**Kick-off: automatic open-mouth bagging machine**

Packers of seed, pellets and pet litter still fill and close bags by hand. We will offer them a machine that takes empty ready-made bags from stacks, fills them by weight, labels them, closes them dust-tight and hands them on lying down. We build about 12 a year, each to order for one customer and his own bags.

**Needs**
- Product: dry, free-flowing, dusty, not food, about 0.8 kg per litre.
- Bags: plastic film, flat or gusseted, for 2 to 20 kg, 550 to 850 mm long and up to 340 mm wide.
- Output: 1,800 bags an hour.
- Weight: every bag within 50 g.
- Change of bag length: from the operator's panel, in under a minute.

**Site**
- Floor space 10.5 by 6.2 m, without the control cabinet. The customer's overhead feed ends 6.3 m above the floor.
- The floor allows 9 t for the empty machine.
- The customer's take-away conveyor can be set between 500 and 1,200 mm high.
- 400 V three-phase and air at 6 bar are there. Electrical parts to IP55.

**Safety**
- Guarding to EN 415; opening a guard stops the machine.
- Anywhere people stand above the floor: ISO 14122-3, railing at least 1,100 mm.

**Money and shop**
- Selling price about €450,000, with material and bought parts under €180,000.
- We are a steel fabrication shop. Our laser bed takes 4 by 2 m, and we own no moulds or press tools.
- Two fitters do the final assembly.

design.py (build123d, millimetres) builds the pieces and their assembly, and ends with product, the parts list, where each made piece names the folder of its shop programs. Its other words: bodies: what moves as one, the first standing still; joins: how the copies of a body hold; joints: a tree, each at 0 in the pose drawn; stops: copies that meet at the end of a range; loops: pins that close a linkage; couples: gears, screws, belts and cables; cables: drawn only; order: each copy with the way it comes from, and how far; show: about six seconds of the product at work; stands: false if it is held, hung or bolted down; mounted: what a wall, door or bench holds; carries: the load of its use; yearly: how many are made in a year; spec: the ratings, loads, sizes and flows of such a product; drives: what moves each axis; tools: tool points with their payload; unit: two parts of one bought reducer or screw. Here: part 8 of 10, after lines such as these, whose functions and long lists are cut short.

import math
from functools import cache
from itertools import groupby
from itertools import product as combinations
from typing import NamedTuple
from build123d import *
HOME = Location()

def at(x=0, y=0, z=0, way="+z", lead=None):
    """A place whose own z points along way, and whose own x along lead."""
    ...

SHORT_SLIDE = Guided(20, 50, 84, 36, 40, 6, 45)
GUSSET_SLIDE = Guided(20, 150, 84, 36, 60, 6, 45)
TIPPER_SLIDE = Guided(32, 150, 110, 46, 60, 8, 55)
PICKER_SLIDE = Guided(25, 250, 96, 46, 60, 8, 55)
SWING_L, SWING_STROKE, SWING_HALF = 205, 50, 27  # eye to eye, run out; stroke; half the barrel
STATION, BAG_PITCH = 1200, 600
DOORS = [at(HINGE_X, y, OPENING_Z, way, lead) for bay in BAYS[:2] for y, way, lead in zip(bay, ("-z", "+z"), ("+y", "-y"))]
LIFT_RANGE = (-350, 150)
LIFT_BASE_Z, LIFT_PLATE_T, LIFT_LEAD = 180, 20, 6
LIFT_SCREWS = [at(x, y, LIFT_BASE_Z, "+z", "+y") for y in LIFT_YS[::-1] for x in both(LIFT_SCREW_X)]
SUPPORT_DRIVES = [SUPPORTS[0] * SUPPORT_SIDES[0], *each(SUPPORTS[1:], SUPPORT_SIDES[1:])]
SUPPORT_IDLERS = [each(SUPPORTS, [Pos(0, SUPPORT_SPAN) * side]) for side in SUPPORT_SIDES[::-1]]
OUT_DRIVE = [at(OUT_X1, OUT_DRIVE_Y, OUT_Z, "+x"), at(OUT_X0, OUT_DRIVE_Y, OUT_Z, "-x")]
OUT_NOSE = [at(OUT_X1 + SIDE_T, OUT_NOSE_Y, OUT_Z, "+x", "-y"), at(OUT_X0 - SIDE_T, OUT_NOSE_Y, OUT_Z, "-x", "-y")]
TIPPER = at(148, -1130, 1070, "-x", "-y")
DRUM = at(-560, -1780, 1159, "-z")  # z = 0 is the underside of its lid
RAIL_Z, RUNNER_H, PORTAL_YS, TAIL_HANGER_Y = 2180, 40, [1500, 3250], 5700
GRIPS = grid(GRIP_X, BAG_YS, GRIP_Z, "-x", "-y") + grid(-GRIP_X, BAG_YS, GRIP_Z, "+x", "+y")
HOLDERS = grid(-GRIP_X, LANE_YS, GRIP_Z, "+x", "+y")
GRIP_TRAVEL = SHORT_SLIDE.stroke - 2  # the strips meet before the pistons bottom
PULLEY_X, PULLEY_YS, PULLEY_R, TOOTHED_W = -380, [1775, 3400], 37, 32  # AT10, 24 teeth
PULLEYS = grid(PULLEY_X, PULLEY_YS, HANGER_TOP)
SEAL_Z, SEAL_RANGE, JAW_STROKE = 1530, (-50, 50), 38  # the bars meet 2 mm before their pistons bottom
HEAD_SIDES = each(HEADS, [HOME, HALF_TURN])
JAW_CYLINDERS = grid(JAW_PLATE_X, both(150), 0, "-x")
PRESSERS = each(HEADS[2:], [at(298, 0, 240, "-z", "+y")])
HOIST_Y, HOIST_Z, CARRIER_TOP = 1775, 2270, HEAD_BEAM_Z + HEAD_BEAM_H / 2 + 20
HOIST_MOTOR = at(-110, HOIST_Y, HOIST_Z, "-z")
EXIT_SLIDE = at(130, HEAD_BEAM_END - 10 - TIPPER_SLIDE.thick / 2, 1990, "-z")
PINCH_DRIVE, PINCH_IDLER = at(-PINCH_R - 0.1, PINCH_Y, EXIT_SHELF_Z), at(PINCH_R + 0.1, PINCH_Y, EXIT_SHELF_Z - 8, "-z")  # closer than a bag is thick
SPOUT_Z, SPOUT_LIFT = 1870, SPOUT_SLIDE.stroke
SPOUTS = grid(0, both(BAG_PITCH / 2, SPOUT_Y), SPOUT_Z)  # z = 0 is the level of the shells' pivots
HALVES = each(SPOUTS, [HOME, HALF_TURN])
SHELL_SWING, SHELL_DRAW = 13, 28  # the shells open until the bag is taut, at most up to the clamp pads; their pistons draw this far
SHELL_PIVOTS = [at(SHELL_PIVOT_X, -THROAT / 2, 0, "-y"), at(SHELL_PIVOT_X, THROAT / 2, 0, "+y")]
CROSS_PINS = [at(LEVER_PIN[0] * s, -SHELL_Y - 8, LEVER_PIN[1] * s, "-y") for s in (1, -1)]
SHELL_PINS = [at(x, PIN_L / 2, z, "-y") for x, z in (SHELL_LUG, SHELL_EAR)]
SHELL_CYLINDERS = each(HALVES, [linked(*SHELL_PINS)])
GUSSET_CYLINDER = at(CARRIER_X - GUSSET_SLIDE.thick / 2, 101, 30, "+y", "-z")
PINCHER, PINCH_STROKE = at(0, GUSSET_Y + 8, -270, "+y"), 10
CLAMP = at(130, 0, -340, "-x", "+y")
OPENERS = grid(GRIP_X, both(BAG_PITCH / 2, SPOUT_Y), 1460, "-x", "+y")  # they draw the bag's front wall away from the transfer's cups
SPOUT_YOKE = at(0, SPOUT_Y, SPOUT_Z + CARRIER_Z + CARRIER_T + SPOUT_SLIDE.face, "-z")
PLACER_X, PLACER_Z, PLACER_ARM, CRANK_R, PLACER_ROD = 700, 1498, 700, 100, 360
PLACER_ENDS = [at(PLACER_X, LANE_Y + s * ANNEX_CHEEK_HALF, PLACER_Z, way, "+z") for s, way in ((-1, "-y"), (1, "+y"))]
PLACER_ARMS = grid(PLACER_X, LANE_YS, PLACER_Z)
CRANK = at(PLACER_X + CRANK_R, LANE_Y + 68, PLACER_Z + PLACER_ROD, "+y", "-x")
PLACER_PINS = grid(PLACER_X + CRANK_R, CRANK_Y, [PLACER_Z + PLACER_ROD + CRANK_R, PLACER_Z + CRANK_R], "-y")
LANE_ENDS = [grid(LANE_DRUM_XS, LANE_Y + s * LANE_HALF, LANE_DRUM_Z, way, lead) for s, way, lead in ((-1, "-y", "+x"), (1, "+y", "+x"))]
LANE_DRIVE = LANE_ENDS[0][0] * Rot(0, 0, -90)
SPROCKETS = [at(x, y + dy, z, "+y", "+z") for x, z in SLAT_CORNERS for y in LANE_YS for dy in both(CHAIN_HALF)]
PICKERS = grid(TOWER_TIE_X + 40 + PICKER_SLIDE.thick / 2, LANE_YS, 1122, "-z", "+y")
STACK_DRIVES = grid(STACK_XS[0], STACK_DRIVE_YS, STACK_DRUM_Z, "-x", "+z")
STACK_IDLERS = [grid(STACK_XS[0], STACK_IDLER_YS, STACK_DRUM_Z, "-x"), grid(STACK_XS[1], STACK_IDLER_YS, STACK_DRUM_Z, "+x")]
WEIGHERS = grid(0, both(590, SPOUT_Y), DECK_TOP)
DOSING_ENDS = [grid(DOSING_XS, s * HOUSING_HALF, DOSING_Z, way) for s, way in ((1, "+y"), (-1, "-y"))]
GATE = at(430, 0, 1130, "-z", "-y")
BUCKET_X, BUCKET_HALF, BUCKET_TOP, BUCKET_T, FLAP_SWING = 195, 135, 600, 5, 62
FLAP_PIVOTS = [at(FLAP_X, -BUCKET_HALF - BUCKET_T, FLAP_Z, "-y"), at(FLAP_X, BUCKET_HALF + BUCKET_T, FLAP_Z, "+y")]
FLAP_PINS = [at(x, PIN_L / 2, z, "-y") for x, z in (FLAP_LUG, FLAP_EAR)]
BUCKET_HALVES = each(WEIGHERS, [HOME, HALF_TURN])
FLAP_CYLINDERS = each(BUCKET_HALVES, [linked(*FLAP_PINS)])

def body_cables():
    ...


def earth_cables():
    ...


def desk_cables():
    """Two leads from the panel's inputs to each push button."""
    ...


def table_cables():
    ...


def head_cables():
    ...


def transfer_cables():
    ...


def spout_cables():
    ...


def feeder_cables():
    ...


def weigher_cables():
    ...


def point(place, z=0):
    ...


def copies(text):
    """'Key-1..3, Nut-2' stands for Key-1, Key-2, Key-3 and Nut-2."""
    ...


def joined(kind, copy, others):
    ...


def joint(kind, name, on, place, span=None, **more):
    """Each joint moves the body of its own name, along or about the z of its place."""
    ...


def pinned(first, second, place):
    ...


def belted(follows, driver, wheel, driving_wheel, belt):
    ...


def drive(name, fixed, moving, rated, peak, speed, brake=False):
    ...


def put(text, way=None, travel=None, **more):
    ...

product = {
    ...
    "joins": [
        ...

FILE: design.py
        *joined("weld", "Hanger arm-3", "Hanger-3"),
        *joined("weld", "Hanger arm-4", "Hanger-4"),
        *joined("weld", "Hanger arm-5", "Hanger-5"),
        *joined("weld", "Beam pad-1", "Hanger arm-1"),
        *joined("weld", "Beam pad-2", "Hanger arm-2"),
        *joined("weld", "Beam pad-3", "Hanger arm-3"),
        *joined("weld", "Beam pad-4", "Hanger arm-4"),
        *joined("weld", "Beam pad-5", "Hanger arm-5"),
        *joined("weld", "Portal tie-1", "Hanger-1, Hanger-3"),
        *joined("weld", "Portal tie-2", "Hanger-2, Hanger-4"),
        *joined("weld", "Belt lug-1", "Portal tie-2"),
        *joined("weld", "Exit bracket-1", "Exit shelf-1"),
        *joined("weld", "Drive stub-6", "Pinch spindle-1"),
        *joined("weld", "Pinch disc-1", "Pinch spindle-1"),
        *joined("weld", "Lane sill-1", "Near lane side-1"),
        *joined("weld", "Tower cheek-1", "Lane sill-1"),
        *joined("weld", "Lane tie-1", "Near lane side-1"),
        *joined("weld", "Lane tie-2", "Near lane side-1"),
        *joined("weld", "Lane tie-3", "Near lane side-1"),
        *joined("weld", "Half tie-1", "Tower cheek-1"),
        *joined("weld", "Half tie-2", "Tower cheek-1"),
        *joined("weld", "Half tie-3", "Near lane side-1"),
        *joined("weld", "Tower centre-1", "Half tie-1..2"),
        *joined("weld", "Lane centre-1", "Half tie-3"),
        *joined("weld", "Half tie-4", "Tower centre-1"),
        *joined("weld", "Half tie-5", "Tower centre-1"),
        *joined("weld", "Half tie-6", "Lane centre-1"),
        *joined("weld", "Far lane side-1", "Half tie-6, Lane tie-1..3"),
        *joined("weld", "Lane sill-2", "Far lane side-1"),
        *joined("weld", "Tower cheek-2", "Half tie-4..5, Lane sill-2"),
        *joined("weld", "Lane bed-1", "Far lane side-1, Near lane side-1"),
        *joined("weld", "Belt guide-10", "Lane bed-1"),
        *joined("weld", "Belt guide-11", "Lane bed-1"),
        *joined("weld", "Belt guide-12", "Lane bed-1"),
        *joined("weld", "Belt guide-13", "Lane bed-1"),
        *joined("weld", "Belt guide-14", "Lane bed-1"),
        *joined("weld", "Belt guide-15", "Lane bed-1"),
        *joined("weld", "Belt guide-16", "Lane bed-1"),
        *joined("weld", "Belt guide-17", "Lane bed-1"),
        *joined("weld", "Placer table-1", "Far lane side-1, Near lane side-1"),
        *joined("weld", "Tower bar-1", "Tower cheek-1..2"),
        *joined("weld", "Picker mount-1", "Half tie-2"),
        *joined("weld", "Picker mount-2", "Half tie-5"),
        *joined("weld", "Filter shelf-1", "Tower bar-1, Tower cheek-1"),
        *joined("weld", "Filter shelf-2", "Tower bar-1, Tower cheek-2"),
        *joined("weld", "Foot lug-1", "Near lane side-1"),
        *joined("weld", "Foot lug-2", "Far lane side-1"),
        *joined("weld", "Foot lug-3", "Tower cheek-1"),
        *joined("weld", "Foot lug-4", "Tower cheek-2"),
        *joined("weld", "Magazine tie-3", "Tower cheek-1"),
        *joined("weld", "Magazine tie-4", "Tower cheek-2"),
        *joined("weld", "Near stack wall-1", "Magazine tie-1..3"),
        *joined("weld", "Near stack side-1", "Magazine tie-1..3"),
        *joined("weld", "Far stack wall-1", "Magazine tie-4..5"),
        *joined("weld", "Far stack side-1", "Magazine tie-4..5"),
        *joined("weld", "Near stack bed-1", "Near stack side-1, Near stack wall-1"),
        *joined("weld", "Far stack bed-1", "Far stack side-1, Far stack wall-1"),
        *joined("weld", "Belt guide-18", "Near stack bed-1"),
        *joined("weld", "Belt guide-19", "Far stack bed-1"),
        *joined("weld", "Belt guide-20", "Near stack bed-1"),
        *joined("weld", "Belt guide-21", "Far stack bed-1"),
        *joined("weld", "Belt guide-22", "Near stack bed-1"),
        *joined("weld", "Belt guide-23", "Far stack bed-1"),
        *joined("weld", "Belt guide-24", "Near stack bed-1"),
        *joined("weld", "Belt guide-25", "Far stack bed-1"),
        *joined("weld", "Belt guide-26", "Near stack bed-1"),
        *joined("weld", "Belt guide-27", "Far stack bed-1"),
        *joined("weld", "Belt guide-28", "Near stack bed-1"),
        *joined("weld", "Belt guide-29", "Far stack bed-1"),
        *joined("weld", "Foot lug-5", "Magazine tie-1"),
        *joined("weld", "Foot lug-6", "Magazine tie-1"),
        *joined("weld", "Foot lug-7", "Magazine tie-5"),
        *joined("weld", "Foot lug-8", "Magazine tie-5"),
        *joined("weld", "Near magazine wall-1", "Magazine tie-2..3"),
        *joined("weld", "Far magazine wall-1", "Magazine tie-4"),
        *joined("weld", "End box cheek-1", "Magazine tie-1"),
        *joined("weld", "End box cheek-2", "Magazine tie-1, Near magazine wall-1"),
        *joined("weld", "End box cheek-3", "Far magazine wall-1, Magazine tie-5"),
        *joined("weld", "End box cheek-4", "Magazine tie-5"),
        *joined("weld", "End box-1", "End box cheek-1..2, Near magazine wall-1"),
        *joined("weld", "End box-2", "End box cheek-3..4, Far magazine wall-1"),
        *joined("weld", "Shutter rail-1", "Near magazine wall-1"),
        *joined("weld", "Shutter rail-2", "Near magazine wall-1"),
        *joined("weld", "Shutter slat-1", "Shutter rail-1..2"),
        *joined("weld", "Shutter slat-2", "Shutter rail-1..2"),
        *joined("weld", "Shutter slat-3", "Shutter rail-1..2"),
        *joined("weld", "Shutter slat-4", "Shutter rail-1..2"),
        *joined("weld", "Shutter slat-5", "Shutter rail-1..2"),
        *joined("weld", "Shutter slat-6", "Shutter rail-1..2"),
        *joined("weld", "Shutter slat-7", "Shutter rail-1..2"),
        *joined("weld", "Shutter slat-8", "Shutter rail-1..2"),
        *joined("weld", "Lane bridge-1", "Near lane side-1, Tower cheek-1"),
        *joined("weld", "Lane bridge-2", "Far lane side-1, Tower cheek-2"),
        *joined("weld", "Label bridge-1", "Far lane side-1, Near lane side-1"),
        *joined("weld", "Label bridge-2", "Far lane side-1, Near lane side-1"),
        *joined("weld", "Small drum disc-5", "Lane drum-1"),
        *joined("weld", "Small drum disc-6", "Lane drum-1"),
        *joined("weld", "Drive stub-8", "Small drum disc-5"),
        *joined("weld", "Idle stub-19", "Small drum disc-6"),
        *joined("weld", "Small drum disc-7", "Lane drum-2"),
        *joined("weld", "Small drum disc-8", "Lane drum-2"),
        *joined("weld", "Idle stub-20", "Small drum disc-7"),
        *joined("weld", "Idle stub-21", "Small drum disc-8"),
        *joined("weld", "Small drum disc-9", "Stack drum-1"),
        *joined("weld", "Small drum disc-10", "Stack drum-2"),
        *joined("weld", "Small drum disc-11", "Stack drum-1"),
        *joined("weld", "Small drum disc-12", "Stack drum-2"),
        *joined("weld", "Drive stub-11", "Small drum disc-9"),
        *joined("weld", "Drive stub-12", "Small drum disc-10"),
        *joined("weld", "Idle stub-36", "Small drum disc-11"),
        *joined("weld", "Idle stub-37", "Small drum disc-12"),
        *joined("weld", "Small drum disc-13", "Stack drum-3"),
        *joined("weld", "Small drum disc-14", "Stack drum-4"),
        *joined("weld", "Small drum disc-15", "Stack drum-3"),
        *joined("weld", "Small drum disc-16", "Stack drum-4"),
        *joined("weld", "Idle stub-38", "Small drum disc-13"),
        *joined("weld", "Idle stub-39", "Small drum disc-14"),
        *joined("weld", "Idle stub-40", "Small drum disc-15"),
        *joined("weld", "Idle stub-41", "Small drum disc-16"),
        *joined("weld", "Sprocket-1", "Slat drive shaft-1"),
        *joined("weld", "Sprocket-2", "Slat drive shaft-1"),
        *joined("weld", "Sprocket-3", "Slat drive shaft-2"),
        *joined("weld", "Sprocket-4", "Slat drive shaft-2"),
        *joined("weld", "Sprocket-5", "Slat shaft-1"),
        *joined("weld", "Sprocket-6", "Slat shaft-1"),
        *joined("weld", "Sprocket-7", "Slat shaft-2"),
        *joined("weld", "Sprocket-8", "Slat shaft-2"),
        *joined("weld", "Sprocket-9", "Slat shaft-3"),
        *joined("weld", "Sprocket-10", "Slat shaft-3"),
        *joined("weld", "Sprocket-11", "Slat shaft-4"),
        *joined("weld", "Sprocket-12", "Slat shaft-4"),
        *joined("weld", "Sprocket-13", "Slat shaft-5"),
        *joined("weld", "Sprocket-14", "Slat shaft-5"),
        *joined("weld", "Sprocket-15", "Slat shaft-6"),
        *joined("weld", "Sprocket-16", "Slat shaft-6"),
        *joined("weld", "Idle stub-22", "Slat drive shaft-1"),
        *joined("weld", "Idle stub-23", "Slat drive shaft-2"),
        *joined("weld", "Idle stub-24", "Slat shaft-1"),
        *joined("weld", "Idle stub-25", "Slat shaft-2"),
        *joined("weld", "Idle stub-26", "Slat shaft-3"),
        *joined("weld", "Idle stub-27", "Slat shaft-4"),
        *joined("weld", "Idle stub-28", "Slat shaft-5"),
        *joined("weld", "Idle stub-29", "Slat shaft-6"),
        *joined("weld", "Drive stub-9", "Slat drive shaft-1"),
        *joined("weld", "Drive stub-10", "Slat drive shaft-2"),
        *joined("weld", "Idle stub-30", "Slat shaft-1"),
        *joined("weld", "Idle stub-31", "Slat shaft-2"),
        *joined("weld", "Idle stub-32", "Slat shaft-3"),
        *joined("weld", "Idle stub-33", "Slat shaft-4"),
        *joined("weld", "Idle stub-34", "Slat shaft-5"),
        *joined("weld", "Idle stub-35", "Slat shaft-6"),
        *joined("weld", "Cover post-1", "Tower centre-1"),
        *joined("weld", "Outlet tube-1", "Funnel base-1"),
        *joined("weld", "Outlet tube-2", "Funnel base-1"),
        *joined("weld", "Low funnel side-1", "Funnel base-1"),
        *joined("weld", "Low funnel side-2", "Funnel base-1"),
        *joined("weld", "Low funnel side-3", "Funnel base-1"),
        *joined("weld", "Low funnel side-4", "Funnel base-1"),
        *joined("weld", "Low funnel end-1", "Funnel base-1, Low funnel side-1..2"),
        *joined("weld", "Low funnel end-2", "Funnel base-1, Low funnel side-1..2"),
        *joined("weld", "Low funnel end-3", "Funnel base-1, Low funnel side-3..4"),
        *joined("weld", "Low funnel end-4", "Funnel base-1, Low funnel side-3..4"),
        *joined("weld", "Low funnel lid-1", "Low funnel end-1..2, Low funnel side-1..2"),
        *joined("weld", "Low funnel lid-2", "Low funnel end-3..4, Low funnel side-3..4"),
        *joined("weld", "Air stand-1", "Funnel base-1"),
        *joined("weld", "Chute plate-1", "Drop tube-1..2"),
        *joined("weld", "Chute plate-2", "Drop tube-1..2"),
        *joined("weld", "Chute rod-1", "Chute plate-1..2"),
        *joined("weld", "Chute rod-2", "Chute plate-1..2"),
        *joined("weld", "Chute rod-3", "Chute plate-1..2"),
        *joined("weld", "Chute rod-4", "Chute plate-1..2"),
        *joined("weld", "Chute rod-5", "Chute plate-1..2"),
        *joined("weld", "Chute rod-6", "Chute plate-1..2"),
        *joined("weld", "Funnel right-1", "Funnel flange-1"),
        *joined("weld", "Funnel right-2", "Funnel flange-2"),
        *joined("weld", "Funnel outer-1", "Funnel flange-1, Funnel right-1"),
        *joined("weld", "Funnel outer-2", "Funnel flange-2, Funnel right-2"),
        *joined("weld", "Funnel inner-1", "Funnel flange-1, Funnel right-1"),
        *joined("weld", "Funnel inner-2", "Funnel flange-2, Funnel right-2"),
        *joined("weld", "Funnel left-1", "Funnel flange-1, Funnel inner-1, Funnel outer-1"),
        *joined("weld", "Funnel left-2", "Funnel flange-2, Funnel inner-2, Funnel outer-2"),
        *joined("weld", "Neck flange-1", "Funnel inner-1, Funnel left-1, Funnel outer-1, Funnel right-1"),
        *joined("weld", "Neck flange-2", "Funnel inner-2, Funnel left-2, Funnel outer-2, Funnel right-2"),
        *joined("weld", "Column-1", "Column foot-1"),
        *joined("weld", "Column-2", "Column foot-2"),
        *joined("weld", "Column-3", "Column foot-3"),
        *joined("weld", "Column-4", "Column foot-4"),
        *joined("weld", "Long gusset-1", "Column-1"),
        *joined("weld", "Long gusset-2", "Column-2"),
        *joined("weld", "Long gusset-3", "Column-3"),
        *joined("weld", "Long gusset-4", "Column-4"),
        *joined("weld", "Short gusset-1", "Column-1"),
        *joined("weld", "Short gusset-2", "Column-2"),
        *joined("weld", "Short gusset-3", "Column-3"),
        *joined("weld", "Short gusset-4", "Column-4"),
        *joined("weld", "Column head-1", "Column-1, Long gusset-1, Short gusset-1"),
        *joined("weld", "Column head-2", "Column-2, Long gusset-2, Short gusset-2"),
        *joined("weld", "Column head-3", "Column-3, Long gusset-3, Short gusset-3"),
        *joined("weld", "Column head-4", "Column-4, Long gusset-4, Short gusset-4"),
        *joined("weld", "Joist-1", "Left girder-1"),
        *joined("weld", "Joist-2", "Left girder-1"),
        *joined("weld", "Joist-3", "Left girder-1"),
        *joined("weld", "Joist-4", "Left girder-1"),
        *joined("weld", "Joist-5", "Left girder-1"),
        *joined("weld", "Joist-6", "Left girder-1"),
        *joined("weld", "Right girder-1", "Joist-1..6"),
        *joined("weld", "End channel-1", "Left girder-1, Right girder-1"),
        *joined("weld", "End channel-2", "Left girder-1, Right girder-1"),
        *joined("weld", "Side channel-1", "End channel-1..2"),
        *joined("weld", "Side channel-2", "End channel-1..2"),
        *joined("weld", "Front deck-1", "End channel-1, Joist-1..3, Left girder-1, Right girder-1, Side channel-1..2"),
        *joined("weld", "Middle deck-1", "Front deck-1, Joist-3..5, Left girder-1, Right girder-1, Side channel-1..2"),
        *joined("weld", "Rear deck-1", "End channel-2, Joist-5..6, Left girder-1, Middle deck-1, Right girder-1, Side channel-1..2"),
        *joined("weld", "Pump stand-1", "Rear deck-1"),
        *joined("weld", "Railing foot-1", "Front deck-1"),
        *joined("weld", "Railing foot-2", "Middle deck-1"),
        *joined("weld", "Railing foot-3", "Rear deck-1"),
        *joined("weld", "Railing foot-4", "Rear deck-1"),
        *joined("weld", "Railing foot-5", "Front deck-1"),
        *joined("weld", "Railing foot-6", "Middle deck-1"),
        *joined("weld", "Railing foot-7", "Rear deck-1"),
        *joined("weld", "Railing foot-8", "Rear deck-1"),
        *joined("weld", "Railing foot-9", "Front deck-1"),
        *joined("weld", "Railing foot-10", "Rear deck-1"),
        *joined("weld", "Railing post-1", "Railing foot-1"),
        *joined("weld", "Railing post-2", "Railing foot-2"),

        *joined("weld", "Railing post-3", "Railing foot-3"),
        *joined("weld", "Railing post-4", "Railing foot-4"),
        *joined("weld", "Railing post-5", "Railing foot-5"),
        *joined("weld", "Railing post-6", "Railing foot-6"),
        *joined("weld", "Railing post-7", "Railing foot-7"),
        *joined("weld", "Railing post-8", "Railing foot-8"),
        *joined("weld", "Railing post-9", "Railing foot-9"),
        *joined("weld", "Railing post-10", "Railing foot-10"),
        *joined("weld", "End bar-1", "Railing post-1, Railing post-9"),
        *joined("weld", "End bar-2", "Railing post-1, Railing post-9"),
        *joined("weld", "End bar-3", "Railing post-4, Railing post-10"),
        *joined("weld", "End bar-4", "Railing post-4, Railing post-10"),
        *joined("weld", "End bar-5", "Railing post-5, Railing post-9"),
        *joined("weld", "End bar-6", "Railing post-5, Railing post-9"),
        *joined("weld", "End bar-7", "Railing post-8, Railing post-10"),
        *joined("weld", "End bar-8", "Railing post-8, Railing post-10"),
        *joined("weld", "Side bar-1", "Railing post-1..2"),
        *joined("weld", "Side bar-2", "Railing post-1..2"),
        *joined("weld", "Side bar-3", "Railing post-2..3"),
        *joined("weld", "Side bar-4", "Railing post-2..3"),
        *joined("weld", "Side bar-5", "Railing post-3..4"),
        *joined("weld", "Side bar-6", "Railing post-3..4"),
        *joined("weld", "Side bar-7", "Railing post-5..6"),
        *joined("weld", "Side bar-8", "Railing post-5..6"),
        *joined("weld", "Side bar-9", "Railing post-6..7"),
        *joined("weld", "Side bar-10", "Railing post-6..7"),
        *joined("weld", "Side bar-11", "Railing post-7..8"),
        *joined("weld", "Side bar-12", "Railing post-7..8"),
        *joined("weld", "End toe board-1", "End channel-1, Front deck-1"),
        *joined("weld", "End toe board-2", "End channel-2, Rear deck-1"),
        *joined("weld", "Side toe board-1", "End channel-1, End toe board-1, Front deck-1, Middle deck-1, Side channel-1"),
        *joined("weld", "Side toe board-2", "End channel-2, End toe board-2, Middle deck-1, Rear deck-1, Side channel-1, Side toe board-1"),
        *joined("weld", "Side toe board-3", "End channel-1, End toe board-1, Front deck-1, Middle deck-1, Side channel-2"),
        *joined("weld", "Side toe board-4", "End channel-2, End toe board-2, Middle deck-1, Rear deck-1, Side channel-2, Side toe board-3"),
        *joined("weld", "Closed side-1", "Weigher base-1"),
        *joined("weld", "Closed side-2", "Weigher base-2"),
        *joined("weld", "Cell seat-1", "Closed side-1"),
        *joined("weld", "Cell seat-2", "Closed side-1"),
        *joined("weld", "Cell seat-3", "Closed side-2"),
        *joined("weld", "Cell seat-4", "Closed side-2"),
        *joined("weld", "Housing back-1", "Closed side-1, Weigher base-1"),
        *joined("weld", "Housing back-2", "Closed side-2, Weigher base-2"),
        *joined("weld", "Housing belly-1", "Closed side-1, Weigher base-1"),
        *joined("weld", "Housing belly-2", "Closed side-2, Weigher base-2"),
        *joined("weld", "Hatch side-1", "Cell seat-5..6, Housing back-1, Housing belly-1, Weigher base-1"),
        *joined("weld", "Hatch side-2", "Cell seat-7..8, Housing back-2, Housing belly-2, Weigher base-2"),
        *joined("weld", "Feeder end-1", "Housing back-1"),
        *joined("weld", "Feeder end-2", "Housing back-2"),
        *joined("weld", "Feeder motor side-1", "Closed side-1, Feeder end-1, Housing belly-1"),
        *joined("weld", "Feeder motor side-2", "Closed side-2, Feeder end-2, Housing belly-2"),
        *joined("weld", "Dosing bed-1", "Feeder motor side-1"),
        *joined("weld", "Dosing bed-2", "Feeder motor side-2"),
        *joined("weld", "Feeder bearing side-1", "Dosing bed-1, Feeder end-1, Hatch side-1, Housing belly-1"),
        *joined("weld", "Feeder bearing side-2", "Dosing bed-2, Feeder end-2, Hatch side-2, Housing belly-2"),
        *joined("weld", "Bucket end-1", "Bucket side-1..2"),
        *joined("weld", "Bucket end-2", "Bucket side-1..2"),
        *joined("weld", "Bucket end-3", "Bucket side-3..4"),
        *joined("weld", "Bucket end-4", "Bucket side-3..4"),
        *joined("weld", "Bucket ledge-1", "Bucket end-1, Bucket side-1..2"),
        *joined("weld", "Bucket ledge-2", "Bucket end-2, Bucket side-1..2"),
        *joined("weld", "Bucket ledge-3", "Bucket end-3, Bucket side-3..4"),
        *joined("weld", "Bucket ledge-4", "Bucket end-4, Bucket side-3..4"),
        *joined("weld", "Bucket lug-1", "Bucket end-1"),
        *joined("weld", "Bucket lug-2", "Bucket end-2"),
        *joined("weld", "Bucket lug-3", "Bucket end-3"),
        *joined("weld", "Bucket lug-4", "Bucket end-4"),
        *joined("weld", "Flap ear-1", "Flap-1"),
        *joined("weld", "Flap ear-2", "Flap-2"),
        *joined("weld", "Flap ear-3", "Flap-3"),
        *joined("weld", "Flap ear-4", "Flap-4"),
        *joined("weld", "Small drum disc-17", "Dosing drum-1"),
        *joined("weld", "Small drum disc-18", "Dosing drum-1"),
        *joined("weld", "Drive stub-13", "Small drum disc-17"),
        *joined("weld", "Idle stub-42", "Small drum disc-18"),
        *joined("weld", "Small drum disc-19", "Dosing drum-2"),
        *joined("weld", "Small drum disc-20", "Dosing drum-2"),
        *joined("weld", "Idle stub-43", "Small drum disc-19"),
        *joined("weld", "Idle stub-44", "Small drum disc-20"),
        *joined("weld", "Small drum disc-21", "Dosing drum-3"),
        *joined("weld", "Small drum disc-22", "Dosing drum-3"),
        *joined("weld", "Drive stub-14", "Small drum disc-21"),
        *joined("weld", "Idle stub-45", "Small drum disc-22"),
        *joined("weld", "Small drum disc-23", "Dosing drum-4"),
        *joined("weld", "Small drum disc-24", "Dosing drum-4"),
        *joined("weld", "Idle stub-46", "Small drum disc-23"),
        *joined("weld", "Idle stub-47", "Small drum disc-24"),
        *joined("weld", "Inlet skirt-1", "Feeder lid-1"),
        *joined("weld", "Inlet skirt-2", "Feeder lid-1, Inlet skirt-1"),
        *joined("weld", "Inlet skirt-3", "Feeder lid-2"),
        *joined("weld", "Inlet skirt-4", "Feeder lid-2, Inlet skirt-3"),
        *joined("weld", "Gate mount-1", "Feeder lid-1"),
        *joined("weld", "Gate mount-2", "Feeder lid-2"),
        *joined("weld", "Gate hood-1", "Feeder lid-1"),
        *joined("weld", "Gate hood-2", "Feeder lid-2"),
        *joined("weld", "Gate hood end-1", "Feeder lid-1, Gate hood-1"),
        *joined("weld", "Gate hood end-2", "Feeder lid-1, Gate hood-1"),
        *joined("weld", "Gate hood end-3", "Feeder lid-2, Gate hood-2"),
        *joined("weld", "Gate hood end-4", "Feeder lid-2, Gate hood-2"),
        *joined("weld", "Hopper back-1", "Hopper flange-1"),
        *joined("weld", "Hopper back-2", "Hopper flange-2"),
        *joined("weld", "Hopper saddle-1", "Hopper back-1, Hopper flange-1"),
        *joined("weld", "Hopper saddle-2", "Hopper back-2, Hopper flange-2, Hopper saddle-1"),
        *joined("weld", "Hopper end-1", "Hopper back-1, Hopper flange-1"),
        *joined("weld", "Hopper end-2", "Hopper back-2, Hopper flange-2"),
        *joined("weld", "Hopper slope-1", "Hopper end-1, Hopper flange-1, Hopper saddle-1"),
        *joined("weld", "Hopper slope-2", "Hopper end-2, Hopper flange-2, Hopper saddle-2"),
        *joined("weld", "Pedestal column-1", "Pedestal foot-1"),
        *joined("weld", "Desk floor-1", "Pedestal column-1"),
        *joined("weld", "Desk back-1", "Desk floor-1"),
        *joined("weld", "Desk end-1", "Desk back-1"),
        *joined("weld", "Desk frame-1", "Desk back-1, Desk end-1, Desk floor-1"),
        *joined("glue", "Door tag-1", "Exit door-1"),
        *joined("glue", "Door tag-2", "Exit door-1"),
        *joined("glue", "Door tag-3", "Exit door-2"),
        *joined("glue", "Door tag-4", "Exit door-2"),
        *joined("glue", "Door tag-5", "Sealer door-1"),
        *joined("glue", "Door tag-6", "Sealer door-1"),
        *joined("glue", "Door tag-7", "Sealer door-2"),
        *joined("glue", "Door tag-8", "Sealer door-2"),
        *joined("rests", "Lying bag-1", "Discharge belt-1"),
        *joined("rests", "Standing bag-1", "Support belt-1"),
        *joined("rests", "Standing bag-2", "Support belt-1"),
        *joined("rests", "Standing bag-3", "Support belt-2"),
        *joined("rests", "Standing bag-4", "Support belt-3"),
        *joined("glue", "Grip strip-1", "Grip bar-1"),
        *joined("glue", "Grip strip-2", "Grip bar-2"),
        *joined("glue", "Grip strip-3", "Grip bar-3"),
        *joined("glue", "Grip strip-4", "Grip bar-4"),
        *joined("glue", "Grip strip-5", "Grip bar-5"),
        *joined("glue", "Grip strip-6", "Grip bar-6"),
        *joined("glue", "Grip strip-7", "Grip bar-7"),
        *joined("glue", "Grip strip-8", "Grip bar-8"),
        *joined("glue", "Grip strip-9", "Grip bar-9"),
        *joined("glue", "Grip strip-10", "Grip bar-10"),
        *joined("glue", "Grip strip-11", "Grip bar-11"),
        *joined("glue", "Grip strip-12", "Grip bar-12"),
        *joined("glue", "Clamp pad-1", "Clamp bar-1"),
        *joined("glue", "Clamp pad-2", "Clamp bar-2"),
        *joined("glue", "Clamp pad-3", "Clamp bar-3"),
        *joined("glue", "Clamp pad-4", "Clamp bar-4"),
        *joined("glue", "Rating plate-1", "Annex front-1"),
        *joined("rests", "Bag stack-1", "Near stack belt-2..3"),
        *joined("rests", "Bag stack-2", "Near stack belt-2..3"),
        *joined("rests", "Bag stack-3", "Near stack belt-2..3"),
        *joined("rests", "Bag stack-4", "Far stack belt-2..3"),
        *joined("weld", "Side brace-1", "Column-1, Right girder-1"),
        *joined("weld", "Side brace-2", "Column-2, Right girder-1"),
        *joined("weld", "Rear brace-1", "Column-4, Joist-6"),
        *joined("weld", "Rear brace-2", "Column-2, Joist-6"),
        *joined("weld", "Brace plate-1", "Right girder-1, Side brace-1..2"),
        *joined("press", "Entry grommet-1", "Pedestal column-1"),
        *joined("glue", "Screen-1", "Panel-1"),
        *joined("press", "Grommet-1", "Exit roof-1"),
        *joined("press", "Grommet-2", "Sealer roof-1"),
        *joined("press", "Grommet-3", "Sealer roof-1"),
        *joined("press", "Grommet-4", "Sealer roof-1"),
        *joined("press", "Grommet-5", "Spout roof-1"),
        *joined("press", "Grommet-6", "Placer roof-1"),
        *joined("press", "Grommet-7", "Label bridge-1"),
        *joined("press", "Grommet-8", "Label bridge-2"),
        *joined("press", "Grommet-9", "Rear deck-1"),
        *joined("press", "Grommet-10", "Rear deck-1"),
        *joined("press", "Grommet-11", "Housing back-1"),
        *joined("press", "Grommet-12", "Housing back-2"),
    ],
    "joints": [
        joint("hinge", "door 1", "frame", DOORS[0], (0, 90), holds_by=["Hinge post leaf-1", "Hinge door leaf-1"]),
        joint("hinge", "door 2", "frame", DOORS[1], (0, 90), holds_by=["Hinge post leaf-4", "Hinge door leaf-4"]),
        joint("hinge", "door 3", "frame", DOORS[2], (0, 90), holds_by=["Hinge post leaf-7", "Hinge door leaf-7"]),
        joint("hinge", "door 4", "frame", DOORS[3], (0, 90), holds_by=["Hinge post leaf-10", "Hinge door leaf-10"]),
        joint("slide", "belt lift", "frame", HOME, LIFT_RANGE),
        joint("hinge", "lift screw 1", "frame", LIFT_SCREWS[0]),
        joint("hinge", "lift screw 2", "frame", LIFT_SCREWS[1]),
        joint("hinge", "lift screw 3", "frame", LIFT_SCREWS[2]),
        joint("hinge", "lift screw 4", "frame", LIFT_SCREWS[3]),
        joint("hinge", "support drum 1", "belt lift", SUPPORT_DRIVES[0]),
        joint("hinge", "support idler 1", "belt lift", SUPPORT_IDLERS[1][0]),
        joint("hinge", "support drum 2", "belt lift", SUPPORT_DRIVES[1]),
        joint("hinge", "support idler 2", "belt lift", SUPPORT_IDLERS[0][1]),
        joint("hinge", "support drum 3", "belt lift", SUPPORT_DRIVES[2]),
        joint("hinge", "support idler 3", "belt lift", SUPPORT_IDLERS[0][2]),
        joint("hinge", "support drum 4", "belt lift", SUPPORT_DRIVES[3]),
        joint("hinge", "support idler 4", "belt lift", SUPPORT_IDLERS[0][3]),
        joint("hinge", "discharge drum", "belt lift", OUT_DRIVE[0]),
        joint("hinge", "discharge nose", "belt lift", OUT_NOSE[0]),
        joint("slide", "tipper", "belt lift", TIPPER, (0, TIPPER_SLIDE.stroke)),
        joint("hinge", "turning drum", "belt lift", DRUM),
        joint("slide", "transfer", "frame", at(0, PORTAL_YS[1], RAIL_Z, "-y"), (0, STATION)),
        joint("hinge", "transfer pulley", "frame", PULLEYS[0]),
        joint("hinge", "transfer idler", "frame", PULLEYS[1]),
        joint("slide", "grip 1", "transfer", GRIPS[0], (0, GRIP_TRAVEL)),
        joint("slide", "grip 2", "transfer", GRIPS[1], (0, GRIP_TRAVEL)),
        joint("slide", "grip 3", "transfer", GRIPS[2], (0, GRIP_TRAVEL)),
        joint("slide", "grip 4", "transfer", GRIPS[3], (0, GRIP_TRAVEL)),
        joint("slide", "grip 5", "transfer", GRIPS[4], (0, GRIP_TRAVEL)),
        joint("slide", "grip 6", "transfer", GRIPS[5], (0, GRIP_TRAVEL)),
        joint("slide", "grip 7", "transfer", GRIPS[6], (0, GRIP_TRAVEL)),
        joint("slide", "grip 8", "transfer", GRIPS[7], (0, GRIP_TRAVEL)),
        joint("slide", "grip 9", "transfer", GRIPS[8], (0, GRIP_TRAVEL)),
        joint("slide", "grip 10", "transfer", GRIPS[9], (0, GRIP_TRAVEL)),
        joint("slide", "grip 11", "transfer", GRIPS[10], (0, GRIP_TRAVEL)),
        joint("slide", "grip 12", "transfer", GRIPS[11], (0, GRIP_TRAVEL)),
        joint("slide", "holder 1", "transfer", HOLDERS[0], (0, SHORT_SLIDE.stroke)),
        joint("slide", "holder 2", "transfer", HOLDERS[1], (0, SHORT_SLIDE.stroke)),
        joint("slide", "seal height", "frame", at(0, HOIST_Y, CARRIER_TOP), SEAL_RANGE),
        joint("hinge", "height screw", "frame", at(*HOIST_MOTOR.position)),
        joint("slide", "jaw 1", "seal height", HEAD_SIDES[0] * JAW_CYLINDERS[0], (0, JAW_STROKE)),
        joint("slide", "jaw 2", "seal height", HEAD_SIDES[1] * JAW_CYLINDERS[0], (0, JAW_STROKE)),
        joint("slide", "jaw 3", "seal height", HEAD_SIDES[2] * JAW_CYLINDERS[0], (0, JAW_STROKE)),
        joint("slide", "jaw 4", "seal height", HEAD_SIDES[3] * JAW_CYLINDERS[0], (0, JAW_STROKE)),
        joint("slide", "jaw 5", "seal height", HEAD_SIDES[4] * JAW_CYLINDERS[0], (0, JAW_STROKE)),
        joint("slide", "jaw 6", "seal height", HEAD_SIDES[5] * JAW_CYLINDERS[0], (0, JAW_STROKE)),
        joint("slide", "jaw 7", "seal height", HEAD_SIDES[6] * JAW_CYLINDERS[0], (0, JAW_STROKE)),
        joint("slide", "jaw 8", "seal height", HEAD_SIDES[7] * JAW_CYLINDERS[0], (0, JAW_STROKE)),
        joint("slide", "presser 1", "seal height", PRESSERS[0], (0, SHORT_SLIDE.stroke)),
        joint("slide", "presser 2", "seal height", PRESSERS[1], (0, SHORT_SLIDE.stroke)),
        joint("slide", "exit lift", "seal height", EXIT_SLIDE, (-TIPPER_SLIDE.stroke, 0)),
        joint("hinge", "pinch drive", "exit lift", PINCH_DRIVE),
        joint("hinge", "pinch idler", "exit lift", PINCH_IDLER),
        joint("slide", "spout lift", "frame", at(*SPOUT_YOKE.position), (0, SPOUT_LIFT)),
        joint("hinge", "shell 1", "spout lift", HALVES[0] * SHELL_PIVOTS[0], (0, SHELL_SWING)),
        joint("hinge", "shell barrel 1", "spout lift", SHELL_CYLINDERS[0]),
        joint("slide", "shell piston 1", "shell barrel 1", SHELL_CYLINDERS[0] * Rot(0, 90, 0), (-SHELL_DRAW, 0)),
        joint("hinge", "shell 2", "spout lift", HALVES[1] * SHELL_PIVOTS[0], (0, SHELL_SWING)),
        joint("hinge", "shell barrel 2", "spout lift", SHELL_CYLINDERS[1]),
        joint("slide", "shell piston 2", "shell barrel 2", SHELL_CYLINDERS[1] * Rot(0, 90, 0), (-SHELL_DRAW, 0)),
        joint("hinge", "shell 3", "spout lift", HALVES[2] * SHELL_PIVOTS[0], (0, SHELL_SWING)),
        joint("hinge", "shell barrel 3", "spout lift", SHELL_CYLINDERS[2]),
        joint("slide", "shell piston 3", "shell barrel 3", SHELL_CYLINDERS[2] * Rot(0, 90, 0), (-SHELL_DRAW, 0)),
        joint("hinge", "shell 4", "spout lift", HALVES[3] * SHELL_PIVOTS[0], (0, SHELL_SWING)),
        joint("hinge", "shell barrel 4", "spout lift", SHELL_CYLINDERS[3]),
        joint("slide", "shell piston 4", "shell barrel 4", SHELL_CYLINDERS[3] * Rot(0, 90, 0), (-SHELL_DRAW, 0)),
        joint("hinge", "cross rod 1", "shell 1", SPOUTS[0] * CROSS_PINS[0]),
        joint("hinge", "cross rod 2", "shell 3", SPOUTS[1] * CROSS_PINS[0]),
        joint("slide", "gusset slide 1", "spout lift", HALVES[0] * GUSSET_CYLINDER, (0, GUSSET_SLIDE.stroke)),
        joint("slide", "gusset jaw 1", "gusset slide 1", HALVES[0] * PINCHER * Rot(0, -90, 0), (0, PINCH_STROKE)),
        joint("slide", "bag clamp 1", "spout lift", HALVES[0] * CLAMP, (0, SHORT_SLIDE.stroke)),
        joint("slide", "gusset slide 2", "spout lift", HALVES[1] * GUSSET_CYLINDER, (0, GUSSET_SLIDE.stroke)),
        joint("slide", "gusset jaw 2", "gusset slide 2", HALVES[1] * PINCHER * Rot(0, -90, 0), (0, PINCH_STROKE)),
        joint("slide", "bag clamp 2", "spout lift", HALVES[1] * CLAMP, (0, SHORT_SLIDE.stroke)),
        joint("slide", "gusset slide 3", "spout lift", HALVES[2] * GUSSET_CYLINDER, (0, GUSSET_SLIDE.stroke)),
        joint("slide", "gusset jaw 3", "gusset slide 3", HALVES[2] * PINCHER * Rot(0, -90, 0), (0, PINCH_STROKE)),
        joint("slide", "bag clamp 3", "spout lift", HALVES[2] * CLAMP, (0, SHORT_SLIDE.stroke)),
        joint("slide", "gusset slide 4", "spout lift", HALVES[3] * GUSSET_CYLINDER, (0, GUSSET_SLIDE.stroke)),
        joint("slide", "gusset jaw 4", "gusset slide 4", HALVES[3] * PINCHER * Rot(0, -90, 0), (0, PINCH_STROKE)),
        joint("slide", "bag clamp 4", "spout lift", HALVES[3] * CLAMP, (0, SHORT_SLIDE.stroke)),
        joint("slide", "opener 1", "frame", OPENERS[0], (0, SHORT_SLIDE.stroke)),
        joint("slide", "opener 2", "frame", OPENERS[1], (0, SHORT_SLIDE.stroke)),
        joint("hinge", "placer crank", "frame", CRANK, (0, 180)),
        joint("hinge", "placer rod", "placer crank", PLACER_PINS[0]),
        # half a turn of the crank, from dead centre to dead centre, swings the placer through 90 degrees
        joint("hinge", "placer", "frame", PLACER_ENDS[1]),
        joint("hinge", "lane drum", "frame", LANE_DRIVE),
        joint("hinge", "lane idler", "frame", LANE_ENDS[0][1]),
        joint("hinge", "slat drive 1", "frame", SPROCKETS[0]),
        joint("hinge", "slat drive 2", "frame", SPROCKETS[2]),
        joint("hinge", "slat idler 1", "frame", SPROCKETS[4]),
        joint("hinge", "slat idler 2", "frame", SPROCKETS[6]),
        joint("hinge", "slat idler 3", "frame", SPROCKETS[8]),
        joint("hinge", "slat idler 4", "frame", SPROCKETS[10]),
        joint("hinge", "slat idler 5", "frame", SPROCKETS[12]),
        joint("hinge", "slat idler 6", "frame", SPROCKETS[14]),
        joint("slide", "picker 1", "frame", PICKERS[0], (0, PICKER_SLIDE.stroke)),
        joint("slide", "picker 2", "frame", PICKERS[1], (0, PICKER_SLIDE.stroke)),
        joint("hinge", "stack drum 1", "frame", STACK_DRIVES[0]),
        joint("hinge", "stack idler 1", "frame", STACK_IDLERS[0][0]),
        joint("hinge", "stack drum 2", "frame", STACK_DRIVES[1]),
        joint("hinge", "stack idler 2", "frame", STACK_IDLERS[0][1]),
        joint("hinge", "flap 1", "frame", BUCKET_HALVES[0] * FLAP_PIVOTS[0], (0, FLAP_SWING)),
        joint("hinge", "flap barrel 1", "frame", FLAP_CYLINDERS[0]),
        joint("slide", "flap piston 1", "flap barrel 1", FLAP_CYLINDERS[0] * Rot(0, 90, 0), (-SWING_STROKE, 0)),
        joint("hinge", "flap 2", "frame", BUCKET_HALVES[1] * FLAP_PIVOTS[0], (0, FLAP_SWING)),
        joint("hinge", "flap barrel 2", "frame", FLAP_CYLINDERS[1]),
        joint("slide", "flap piston 2", "flap barrel 2", FLAP_CYLINDERS[1] * Rot(0, 90, 0), (-SWING_STROKE, 0)),
        joint("hinge", "flap 3", "frame", BUCKET_HALVES[2] * FLAP_PIVOTS[0], (0, FLAP_SWING)),
        joint("hinge", "flap barrel 3", "frame", FLAP_CYLINDERS[2]),
        joint("slide", "flap piston 3", "flap barrel 3", FLAP_CYLINDERS[2] * Rot(0, 90, 0), (-SWING_STROKE, 0)),
        joint("hinge", "flap 4", "frame", BUCKET_HALVES[3] * FLAP_PIVOTS[0], (0, FLAP_SWING)),
        joint("hinge", "flap barrel 4", "frame", FLAP_CYLINDERS[3]),
        joint("slide", "flap piston 4", "flap barrel 4", FLAP_CYLINDERS[3] * Rot(0, 90, 0), (-SWING_STROKE, 0)),
        joint("hinge", "dosing drum 1", "frame", WEIGHERS[0] * DOSING_ENDS[0][0]),
        joint("hinge", "dosing idler 1", "frame", WEIGHERS[0] * DOSING_ENDS[0][1]),
        joint("hinge", "dosing drum 2", "frame", WEIGHERS[1] * DOSING_ENDS[0][0]),
        joint("hinge", "dosing idler 2", "frame", WEIGHERS[1] * DOSING_ENDS[0][1]),
        joint("slide", "dosing gate 1", "frame", WEIGHERS[0] * GATE, (0, SHORT_SLIDE.stroke)),
        joint("slide", "dosing gate 2", "frame", WEIGHERS[1] * GATE, (0, SHORT_SLIDE.stroke)),
    ],
    "stops": [
        {"joint": "door 1", "at": 0, "between": ["Exit door-1", "Door switch-1"]},
        {"joint": "door 1", "at": 90, "between": ["Exit door-1", "Hinge post leaf-1"]},
        {"joint": "door 2", "at": 0, "between": ["Exit door-2", "Door switch-1"]},
        {"joint": "door 2", "at": 90, "between": ["Exit door-2", "Hinge post leaf-4"]},
        {"joint": "door 3", "at": 0, "between": ["Sealer door-1", "Door switch-2"]},
        {"joint": "door 3", "at": 90, "between": ["Sealer door-1", "Hinge post leaf-7"]},
        {"joint": "door 4", "at": 0, "between": ["Sealer door-2", "Door switch-2"]},
        {"joint": "door 4", "at": 90, "between": ["Sealer door-2", "Hinge post leaf-10"]},
    ],
    "loops": [
        pinned("shell piston 1", "shell 1", HALVES[0] * SHELL_PINS[1]),
        pinned("shell piston 2", "shell 2", HALVES[1] * SHELL_PINS[1]),
        pinned("shell piston 3", "shell 3", HALVES[2] * SHELL_PINS[1]),
        pinned("shell piston 4", "shell 4", HALVES[3] * SHELL_PINS[1]),
        pinned("cross rod 1", "shell 2", SPOUTS[0] * CROSS_PINS[1]),
        pinned("cross rod 2", "shell 4", SPOUTS[1] * CROSS_PINS[1]),
        pinned("placer rod", "placer", PLACER_PINS[1]),
        pinned("flap piston 1", "flap 1", BUCKET_HALVES[0] * FLAP_PINS[1]),
        pinned("flap piston 2", "flap 2", BUCKET_HALVES[1] * FLAP_PINS[1]),
        pinned("flap piston 3", "flap 3", BUCKET_HALVES[2] * FLAP_PINS[1]),
        pinned("flap piston 4", "flap 4", BUCKET_HALVES[3] * FLAP_PINS[1]),
    ],
    "couples": [
        {"follows": "lift screw 1", "drive": "belt lift", "ratio": -360 / LIFT_LEAD, "between": ["Driven lift screw-1", "Lead nut-1"], "unit": True},
        belted("lift screw 2", "lift screw 1", "Lift sprocket-2", "Lift sprocket-1", "Lift chain-1"),
        belted("lift screw 3", "lift screw 1", "Lift sprocket-3", "Lift sprocket-1", "Lift chain-1"),
        belted("lift screw 4", "lift screw 1", "Lift sprocket-4", "Lift sprocket-1", "Lift chain-1"),
        belted("support idler 1", "support drum 1", "Support drum-5", "Support drum-1", "Support belt-1"),
        belted("support idler 2", "support drum 2", "Support drum-6", "Support drum-2", "Support belt-2"),
        belted("support idler 3", "support drum 3", "Support drum-7", "Support drum-3", "Support belt-3"),
        belted("support idler 4", "support drum 4", "Support drum-8", "Support drum-4", "Support belt-4"),
        belted("discharge nose", "discharge drum", "Nose drum-1", "Discharge drum-1", "Discharge belt-1"),
        belted("transfer pulley", "transfer", "Drive pulley-1", "Belt clamp-1", "Toothed belt-1") | {"ratio": -math.degrees(1 / PULLEY_R)},
        belted("transfer idler", "transfer pulley", "Idler pulley-1", "Drive pulley-1", "Toothed belt-1"),
        {"follows": "height screw", "drive": "seal height", "ratio": -360 / LIFT_LEAD, "between": ["Hoist screw-1", "Lead nut-5"], "unit": True},
        belted("lane idler", "lane drum", "Lane drum-2", "Lane drum-1", "Lane belt-1"),
        belted("slat idler 1", "slat drive 1", "Sprocket-5", "Sprocket-1", "Slat chain-1"),
        belted("slat idler 2", "slat drive 2", "Sprocket-7", "Sprocket-3", "Slat chain-3"),
        belted("slat idler 3", "slat drive 1", "Sprocket-9", "Sprocket-1", "Slat chain-1"),
        belted("slat idler 4", "slat drive 2", "Sprocket-11", "Sprocket-3", "Slat chain-3"),
        belted("slat idler 5", "slat drive 1", "Sprocket-13", "Sprocket-1", "Slat chain-1"),
        belted("slat idler 6", "slat drive 2", "Sprocket-15", "Sprocket-3", "Slat chain-3"),
        belted("stack idler 1", "stack drum 1", "Stack drum-3", "Stack drum-1", "Near stack belt-1"),
        belted("stack idler 2", "stack drum 2", "Stack drum-4", "Stack drum-2", "Far stack belt-1"),
        belted("dosing idler 1", "dosing drum 1", "Dosing drum-2", "Dosing drum-1", "Dosing belt-1"),
        belted("dosing idler 2", "dosing drum 2", "Dosing drum-4", "Dosing drum-3", "Dosing belt-2"),
    ],
    "drives": [
        drive("belt lift", "Lift gearmotor-1", "Lift output-1", 10000, 16000, 14, brake=True),
        drive("support drum 1", "Support gearmotor-1", "Support output-1", 50, 90, 1120),
        drive("support drum 2", "Support gearmotor-2", "Support output-2", 50, 90, 1120),
        drive("support drum 3", "Support gearmotor-3", "Support output-3", 50, 90, 1120),
        drive("support drum 4", "Support gearmotor-4", "Support output-4", 50, 90, 1120),
        drive("discharge drum", "Belt gearmotor-1", "Belt output-1", 45, 80, 560),
        drive("tipper", "Tipper cylinder-1", "Tipper yoke-1", 450, 480, 400),
        drive("transfer", "Servo-1", "Servo shaft-1", 1570, 4000, 1500, brake=True),
        drive("grip 1", "Short cylinder-1", "Short yoke-1", 170, 188, 400),
        drive("grip 2", "Short cylinder-2", "Short yoke-2", 170, 188, 400),
        drive("grip 3", "Short cylinder-3", "Short yoke-3", 170, 188, 400),
        drive("grip 4", "Short cylinder-4", "Short yoke-4", 170, 188, 400),
        drive("grip 5", "Short cylinder-5", "Short yoke-5", 170, 188, 400),
        drive("grip 6", "Short cylinder-6", "Short yoke-6", 170, 188, 400),
        drive("grip 7", "Short cylinder-7", "Short yoke-7", 170, 188, 400),
        drive("grip 8", "Short cylinder-8", "Short yoke-8", 170, 188, 400),
        drive("grip 9", "Short cylinder-9", "Short yoke-9", 170, 188, 400),
        drive("grip 10", "Short cylinder-10", "Short yoke-10", 170, 188, 400),
        drive("grip 11", "Short cylinder-11", "Short yoke-11", 170, 188, 400),
        drive("grip 12", "Short cylinder-12", "Short yoke-12", 170, 188, 400),
        drive("holder 1", "Short cylinder-13", "Short yoke-13", 170, 188, 400),
        drive("holder 2", "Short cylinder-14", "Short yoke-14", 170, 188, 400),
        drive("seal height", "Height gearmotor-1", "Height output-1", 7000, 11000, 9, brake=True),
        drive("jaw 1", "Jaw cylinder-1", "Jaw rod-1", 1800, 1870, 200),
        drive("jaw 2", "Jaw cylinder-3", "Jaw rod-3", 1800, 1870, 200),
        drive("jaw 3", "Jaw cylinder-5", "Jaw rod-5", 1800, 1870, 200),
        drive("jaw 4", "Jaw cylinder-7", "Jaw rod-7", 1800, 1870, 200),
        drive("jaw 5", "Jaw cylinder-9", "Jaw rod-9", 1800, 1870, 200),
        drive("jaw 6", "Jaw cylinder-11", "Jaw rod-11", 1800, 1870, 200),
        drive("jaw 7", "Jaw cylinder-13", "Jaw rod-13", 1800, 1870, 200),
        drive("jaw 8", "Jaw cylinder-15", "Jaw rod-15", 1800, 1870, 200),
        drive("presser 1", "Short cylinder-15", "Short yoke-15", 170, 188, 400),
        drive("presser 2", "Short cylinder-16", "Short yoke-16", 170, 188, 400),
        drive("exit lift", "Tipper cylinder-2", "Tipper yoke-2", 400, 415, 200),
        drive("pinch drive", "Exit gearmotor-1", "Exit output-1", 8, 14, 1120),
        drive("spout lift", "Spout cylinder-1", "Spout yoke-1", 2600, 2720, 300),
        drive("shell piston 1", "Swing cylinder-1", "Swing rod-1", 600, 630, 250),
        drive("shell piston 2", "Swing cylinder-2", "Swing rod-2", 600, 630, 250),
        drive("shell piston 3", "Swing cylinder-3", "Swing rod-3", 600, 630, 250),
        drive("shell piston 4", "Swing cylinder-4", "Swing rod-4", 600, 630, 250),
        drive("gusset slide 1", "Gusset cylinder-1", "Gusset yoke-1", 150, 188, 300),
        drive("gusset jaw 1", "Pincher-1", "Pincher jaw-1", 100, 120, 100),
        drive("bag clamp 1", "Short cylinder-17", "Short yoke-17", 170, 188, 300),
        drive("gusset slide 2", "Gusset cylinder-2", "Gusset yoke-2", 150, 188, 300),
        drive("gusset jaw 2", "Pincher-2", "Pincher jaw-2", 100, 120, 100),
        drive("bag clamp 2", "Short cylinder-18", "Short yoke-18", 170, 188, 300),
        drive("gusset slide 3", "Gusset cylinder-3", "Gusset yoke-3", 150, 188, 300),
        drive("gusset jaw 3", "Pincher-3", "Pincher jaw-3", 100, 120, 100),
        drive("bag clamp 3", "Short cylinder-19", "Short yoke-19", 170, 188, 300),
        drive("gusset slide 4", "Gusset cylinder-4", "Gusset yoke-4", 150, 188, 300),
        drive("gusset jaw 4", "Pincher-4", "Pincher jaw-4", 100, 120, 100),
        drive("bag clamp 4", "Short cylinder-20", "Short yoke-20", 170, 188, 300),
        drive("opener 1", "Short cylinder-21", "Short yoke-21", 170, 188, 400),
        drive("opener 2", "Short cylinder-22", "Short yoke-22", 170, 188, 400),
        drive("placer crank", "Placer gearmotor-1", "Placer output-1", 100, 190, 280, brake=True),
        drive("lane drum", "Belt gearmotor-2", "Belt output-2", 45, 80, 560),
        drive("slat drive 1", "Slat gearmotor-1", "Slat output-1", 32, 58, 560, brake=True),
        drive("slat drive 2", "Slat gearmotor-2", "Slat output-2", 32, 58, 560, brake=True),
        drive("picker 1", "Picker cylinder-1", "Picker yoke-1", 250, 295, 600),
        drive("picker 2", "Picker cylinder-2", "Picker yoke-2", 250, 295, 600),
        drive("stack drum 1", "Stack gearmotor-1", "Stack output-1", 80, 140, 140),
        drive("stack drum 2", "Stack gearmotor-2", "Stack output-2", 80, 140, 140),
        drive("flap piston 1", "Swing cylinder-5", "Swing rod-5", 720, 750, 250),
        drive("flap piston 2", "Swing cylinder-6", "Swing rod-6", 720, 750, 250),
        drive("flap piston 3", "Swing cylinder-7", "Swing rod-7", 720, 750, 250),
        drive("flap piston 4", "Swing cylinder-8", "Swing rod-8", 720, 750, 250),
        drive("dosing drum 1", "Dosing gearmotor-1", "Dosing output-1", 55, 100, 450),
        drive("dosing drum 2", "Dosing gearmotor-2", "Dosing output-2", 55, 100, 450),
        drive("dosing gate 1", "Short cylinder-23", "Short yoke-23", 170, 188, 400),
        drive("dosing gate 2", "Short cylinder-24", "Short yoke-24", 170, 188, 400),
    ],
    "tools": [
        {"on": "Throat-1", "at": point(SPOUTS[0], -380), "payload_kg": 20},
        {"on": "Throat-2", "at": point(SPOUTS[1], -380), "payload_kg": 20},
        {"on": "Placer cup bar-1", "at": point(PLACER_ARMS[0], -PLACER_ARM), "payload_kg": 0.3},
    ],
    "carries": [
        {"on": copies("Support bed-1..4"), "newtons": 1600},
        {"on": ["Middle deck-1"], "newtons": 2000},
    ],
    # The control cabinet stands apart; its cables end at the sockets under the connector box.
    # Rails: 400 V three-phase, 50 A, from the main switch, through two safety contactors in series to the inverters and the pump;
    #   230 V, 32 A, between phase and neutral, for the heaters (solid-state relays, behind the contactors) and the labellers;
    #   24 V, 20 A, from the cabinet's power unit, for brakes, valve islands, sensors and the panel;
    #   5 V, 0.1 A, from each weighing unit for its load cells; air, 6 bar, through the service unit and its dump valve.
    # Protection: in the cabinet, 63 A main fuses, a motor breaker for each inverter, a 4 A fuse for each heater behind a 30 mA residual
    #   current breaker, and electronic fuses on the 24 V branches. Every mains cable has an earth core; earth_cables bond the frames.
    # Motors: each gear motor has its own inverter and one hybrid cable (4 x 1.5 mm2, with brake and encoder pairs where it has them):
    #   support belts 4 x 1.1 kW and discharge 0.55 kW (table_cables); lift 0.55 kW, seal height 0.25 kW, exit rollers 0.18 kW, placer
    #   0.75 kW (body_cables); lanes 0.55 kW, slats and stacks 4 x 0.37 kW (feeder_cables); dosing 2 x 0.55 kW, pump 2.2 kW (weigher_cables).
    #   The transfer servo, 2 kW and 14 A at peak, has a power and brake cable of 2.5 mm2 and an encoder cable from its servo drive.
    # Heaters: 8 x 600 W, one cable with thermocouple pairs to each head, forked to its two jaws (head_cables).
    # Cylinders: twin tubes, drawn as one, from the nearest valve island, which also reads their reed switches and hangs on the fieldbus.
    #   The spout cylinder has a third tube, to its rod lock, from a valve of its own in the connector box.
    # Vacuum: the pump serves the pickers; ejectors in the islands and in the connector box serve the placer, holder and opener cups.
    #   the push buttons go to the inputs of the operator panel (desk_cables).
    # Stop circuit: the stop button and the door switches lie in two channels on a safety relay, which drops the contactors and dumps the air.
    "cables": [
        *body_cables(),
        *earth_cables(),
        *desk_cables(),
        *table_cables(),
        *head_cables(),
        *transfer_cables(),
        *spout_cables(),
        *feeder_cables(),
        *weigher_cables(),
    ],
    "order": [
        put("Body foot-1"),
        put("Body foot-2..6", "+z", 10),
        put("Corner post-1..2", "+z", 20),
        put("End post-1..2", "+z", 20),
        put("Middle leg-1..2", "+z", 20),
        put("Rear sill-1", "+z", 2240),
        put("Front sill-1", "+z", 2240),
        put("End sill-1..2", "+z", 2220),
        put("Cross tie-1..2", "+z", 160),
        put("Mullion-1", "+z", 20),
        put("Middle post-1", "+z", 20),
        put("Hinge stile-1", "+z", 2040),
        put("Plain stile-1..6", "+z", 20),
        put("Rear lintel-1", "+z", 170),
        put("Front lintel-1", "+z", 170),
        put("End lintel-1..2", "+z", 170),
        put("Cross tie-3..5", "+z", 80),
        put("Funnel tie-1..2", "+z", 80),
        put("Eye pad-1..4", "+z", 20),
        put("Lift base-1", "+z", 2160),
        put("Lift base-2", "-z", 120),
        put("Lift motor shelf-1", "-y", 4490),
        put("Servo shelf-1", "+x", 1150),
        put("Idler shelf-1", "-x", 270),
        put("Hoist plate-1", "+z", 50),
        put("Spout bridge-1", "+z", 120),
        put("Annex cheek-1..2", "+z", 1020),
        put("Near annex post-1", "+z", 1460),
        put("Far annex post-1", "+z", 1460),
        put("Annex beam-1..2", "+z", 1470),
        put("Placer motor plate-1", "+z", 530),
        {"group": "lift table", "steps": [
            put("Lift yoke-1"),
            put("Lift yoke-2", "+z", 10),
            put("Spine-1..2", "+z", 20),
            put("Support motor side-1..4", "+z", 70),
            put("Support bearing side-1..4", "+z", 70),
            put("Support bed-1..4", "+z", 60),
            put("Take up lug-1..8", "+z", 100),
            put("Belt guide-1..8", "+z", 20),
            put("Discharge tie-1", "+z", 20),
            put("Upright tie-1", "+z", 20),
            put("Leg tie-1", "+z", 20),
            put("Discharge motor side-1", "+z", 20),
            put("Discharge bearing side-1", "+z", 20),
            put("Discharge bed-1", "+z", 70),
            put("Belt guide-9", "+z", 20),
            put("Leg carriage-1..2", "+z", 110),
            put("Leg shelf-1..2", "+z", 590),
            put("Leg web-1..2", "+z", 580),
            put("Outer upright-1", "+z", 590),
            put("Inner upright-1", "+z", 20),
            put("Upright gusset-1", "+z", 850),
            put("Box plate-1", "+z", 630),
            put("Tipper post-1", "+z", 170),
            put("Tipper shelf-1", "+z", 20),
            put("Slope rib-1..2", "+z", 140),
            put("Sloping plate-1", "+z", 200),
            {"group": "support drum 1", "steps": [
                put("Support drum-1"),
                put("Large drum disc-1", "+x", 330),
                put("Large drum disc-5", "+x", 30),
                put("Drive stub-1", "+x", 500),
                put("Idle stub-1", "+x", 40),
            ]},
            put("@support drum 1", "+z", 160),
            {"group": "support drum 2", "steps": [
                put("Support drum-2"),
                put("Large drum disc-2", "+x", 30),
                put("Large drum disc-6", "-x", 30),
                put("Drive stub-2", "+x", 40),
                put("Idle stub-2", "-x", 40),
            ]},
            put("@support drum 2", "+z", 160),
            {"group": "support drum 3", "steps": [
                put("Support drum-3"),
                put("Large drum disc-3", "+x", 30),
                put("Large drum disc-7", "-x", 30),
                put("Drive stub-3", "+x", 40),
                put("Idle stub-3", "-x", 40),
            ]},
            put("@support drum 3", "+z", 160),
            {"group": "support drum 4", "steps": [
                put("Support drum-4"),
                put("Large drum disc-4", "+x", 30),
                put("Large drum disc-8", "-x", 30),
                put("Drive stub-4", "+x", 40),
                put("Idle stub-4", "-x", 40),
            ]},
            put("@support drum 4", "+z", 160),
            put("Bearing housing-5, Bearing insert-5", "+x", 50),
            put("Bearing housing-6, Bearing insert-6", "-x", 50),
            put("Bearing housing-7, Bearing insert-7", "-x", 50),
            put("Bearing housing-8, Bearing insert-8", "-x", 50),
            put("Bolt M10x20-9..10", "+x", 50),
            put("Bolt M10x20-11..16", "-x", 50),
            put("Set screw M6x6-5", "+z", 20),
            put("Set screw M6x6-6..8", "-z", 20),
            {"group": "support idler 1", "steps": [
                put("Support drum-5"),
                put("Large drum disc-9", "+x", 30),
                put("Large drum disc-13", "-x", 30),
                put("Idle stub-5", "+x", 40),
                put("Idle stub-9", "-x", 40),
            ]},
            put("@support idler 1", "+z", 160),
            {"group": "support idler 2", "steps": [
                put("Support drum-6"),
                put("Large drum disc-10", "+x", 30),
                put("Large drum disc-14", "-x", 30),
                put("Idle stub-6", "+x", 40),
                put("Idle stub-10", "-x", 40),
            ]},
            put("@support idler 2", "+z", 160),
            {"group": "support idler 3", "steps": [
                put("Support drum-7"),
                put("Large drum disc-11", "+x", 30),
                put("Large drum disc-15", "-x", 30),
                put("Idle stub-7", "+x", 40),
                put("Idle stub-11", "-x", 40),
            ]},
            put("@support idler 3", "+z", 160),
            {"group": "support idler 4", "steps": [
                put("Support drum-8"),
                put("Large drum disc-12", "+x", 30),
                put("Large drum disc-16", "-x", 30),
                put("Idle stub-8", "+x", 40),
                put("Idle stub-12", "-x", 40),
            ]},
            put("@support idler 4", "+z", 160),
            put("Take up strap-1", path=[[0, 0, -50], [0, -1160, 0]]),
            put("Take up strap-2..4", path=[[0, 0, -50], [0, 2480, 0]]),
            put("Take up strap-5", path=[[0, 0, -50], [0, -1160, 0]]),
            put("Take up strap-6..8", path=[[0, 0, -50], [0, 2480, 0]]),
            put("Bearing housing-9, Bearing insert-9", "+x", 50),
            put("Bearing housing-10, Bearing insert-10", "+x", 50),
            put("Bearing housing-11, Bearing insert-11", "+x", 50),
            put("Bearing housing-12, Bearing insert-12", "+x", 50),
            put("Bearing housing-13, Bearing insert-13", "-x", 50),
            put("Bearing housing-14, Bearing insert-14", "-x", 50),
            put("Bearing housing-15, Bearing insert-15", "-x", 50),
            put("Bearing housing-16, Bearing insert-16", "-x", 50),
            put("Cap screw M10x30-1..8", "+x", 60),
            put("Cap screw M10x30-9..16", "-x", 60),
            put("Set screw M6x6-9..12", "+z", 20),
            put("Set screw M6x6-13..16", "-z", 20),
            put("Key-2", "-z", 20),
            put("Key-3..5", "+z", 20),
            put("Support gearmotor-1, Support output-1", "-x", 160),
            put("Support gearmotor-2, Support output-2", "+x", 160),
            put("Support gearmotor-3, Support output-3", "+x", 160),
            put("Support gearmotor-4, Support output-4", "+x", 160),
            put("Cap screw M8x20-5..8", "-x", 210),
            put("Cap screw M8x20-9..20", "+x", 210),
            put("Set screw M8x10-8", "+z", 80),
            put("Set screw M8x10-9..11", "-z", 80),
            put("Bolt M10x60-1..8", path=[[0, -72, 0], [0, 0, 10]]),
            put("Support belt-1", in_place="wound"),
            put("Support belt-2", in_place="wound"),
            put("Support belt-3", in_place="wound"),
            put("Support belt-4", in_place="wound"),
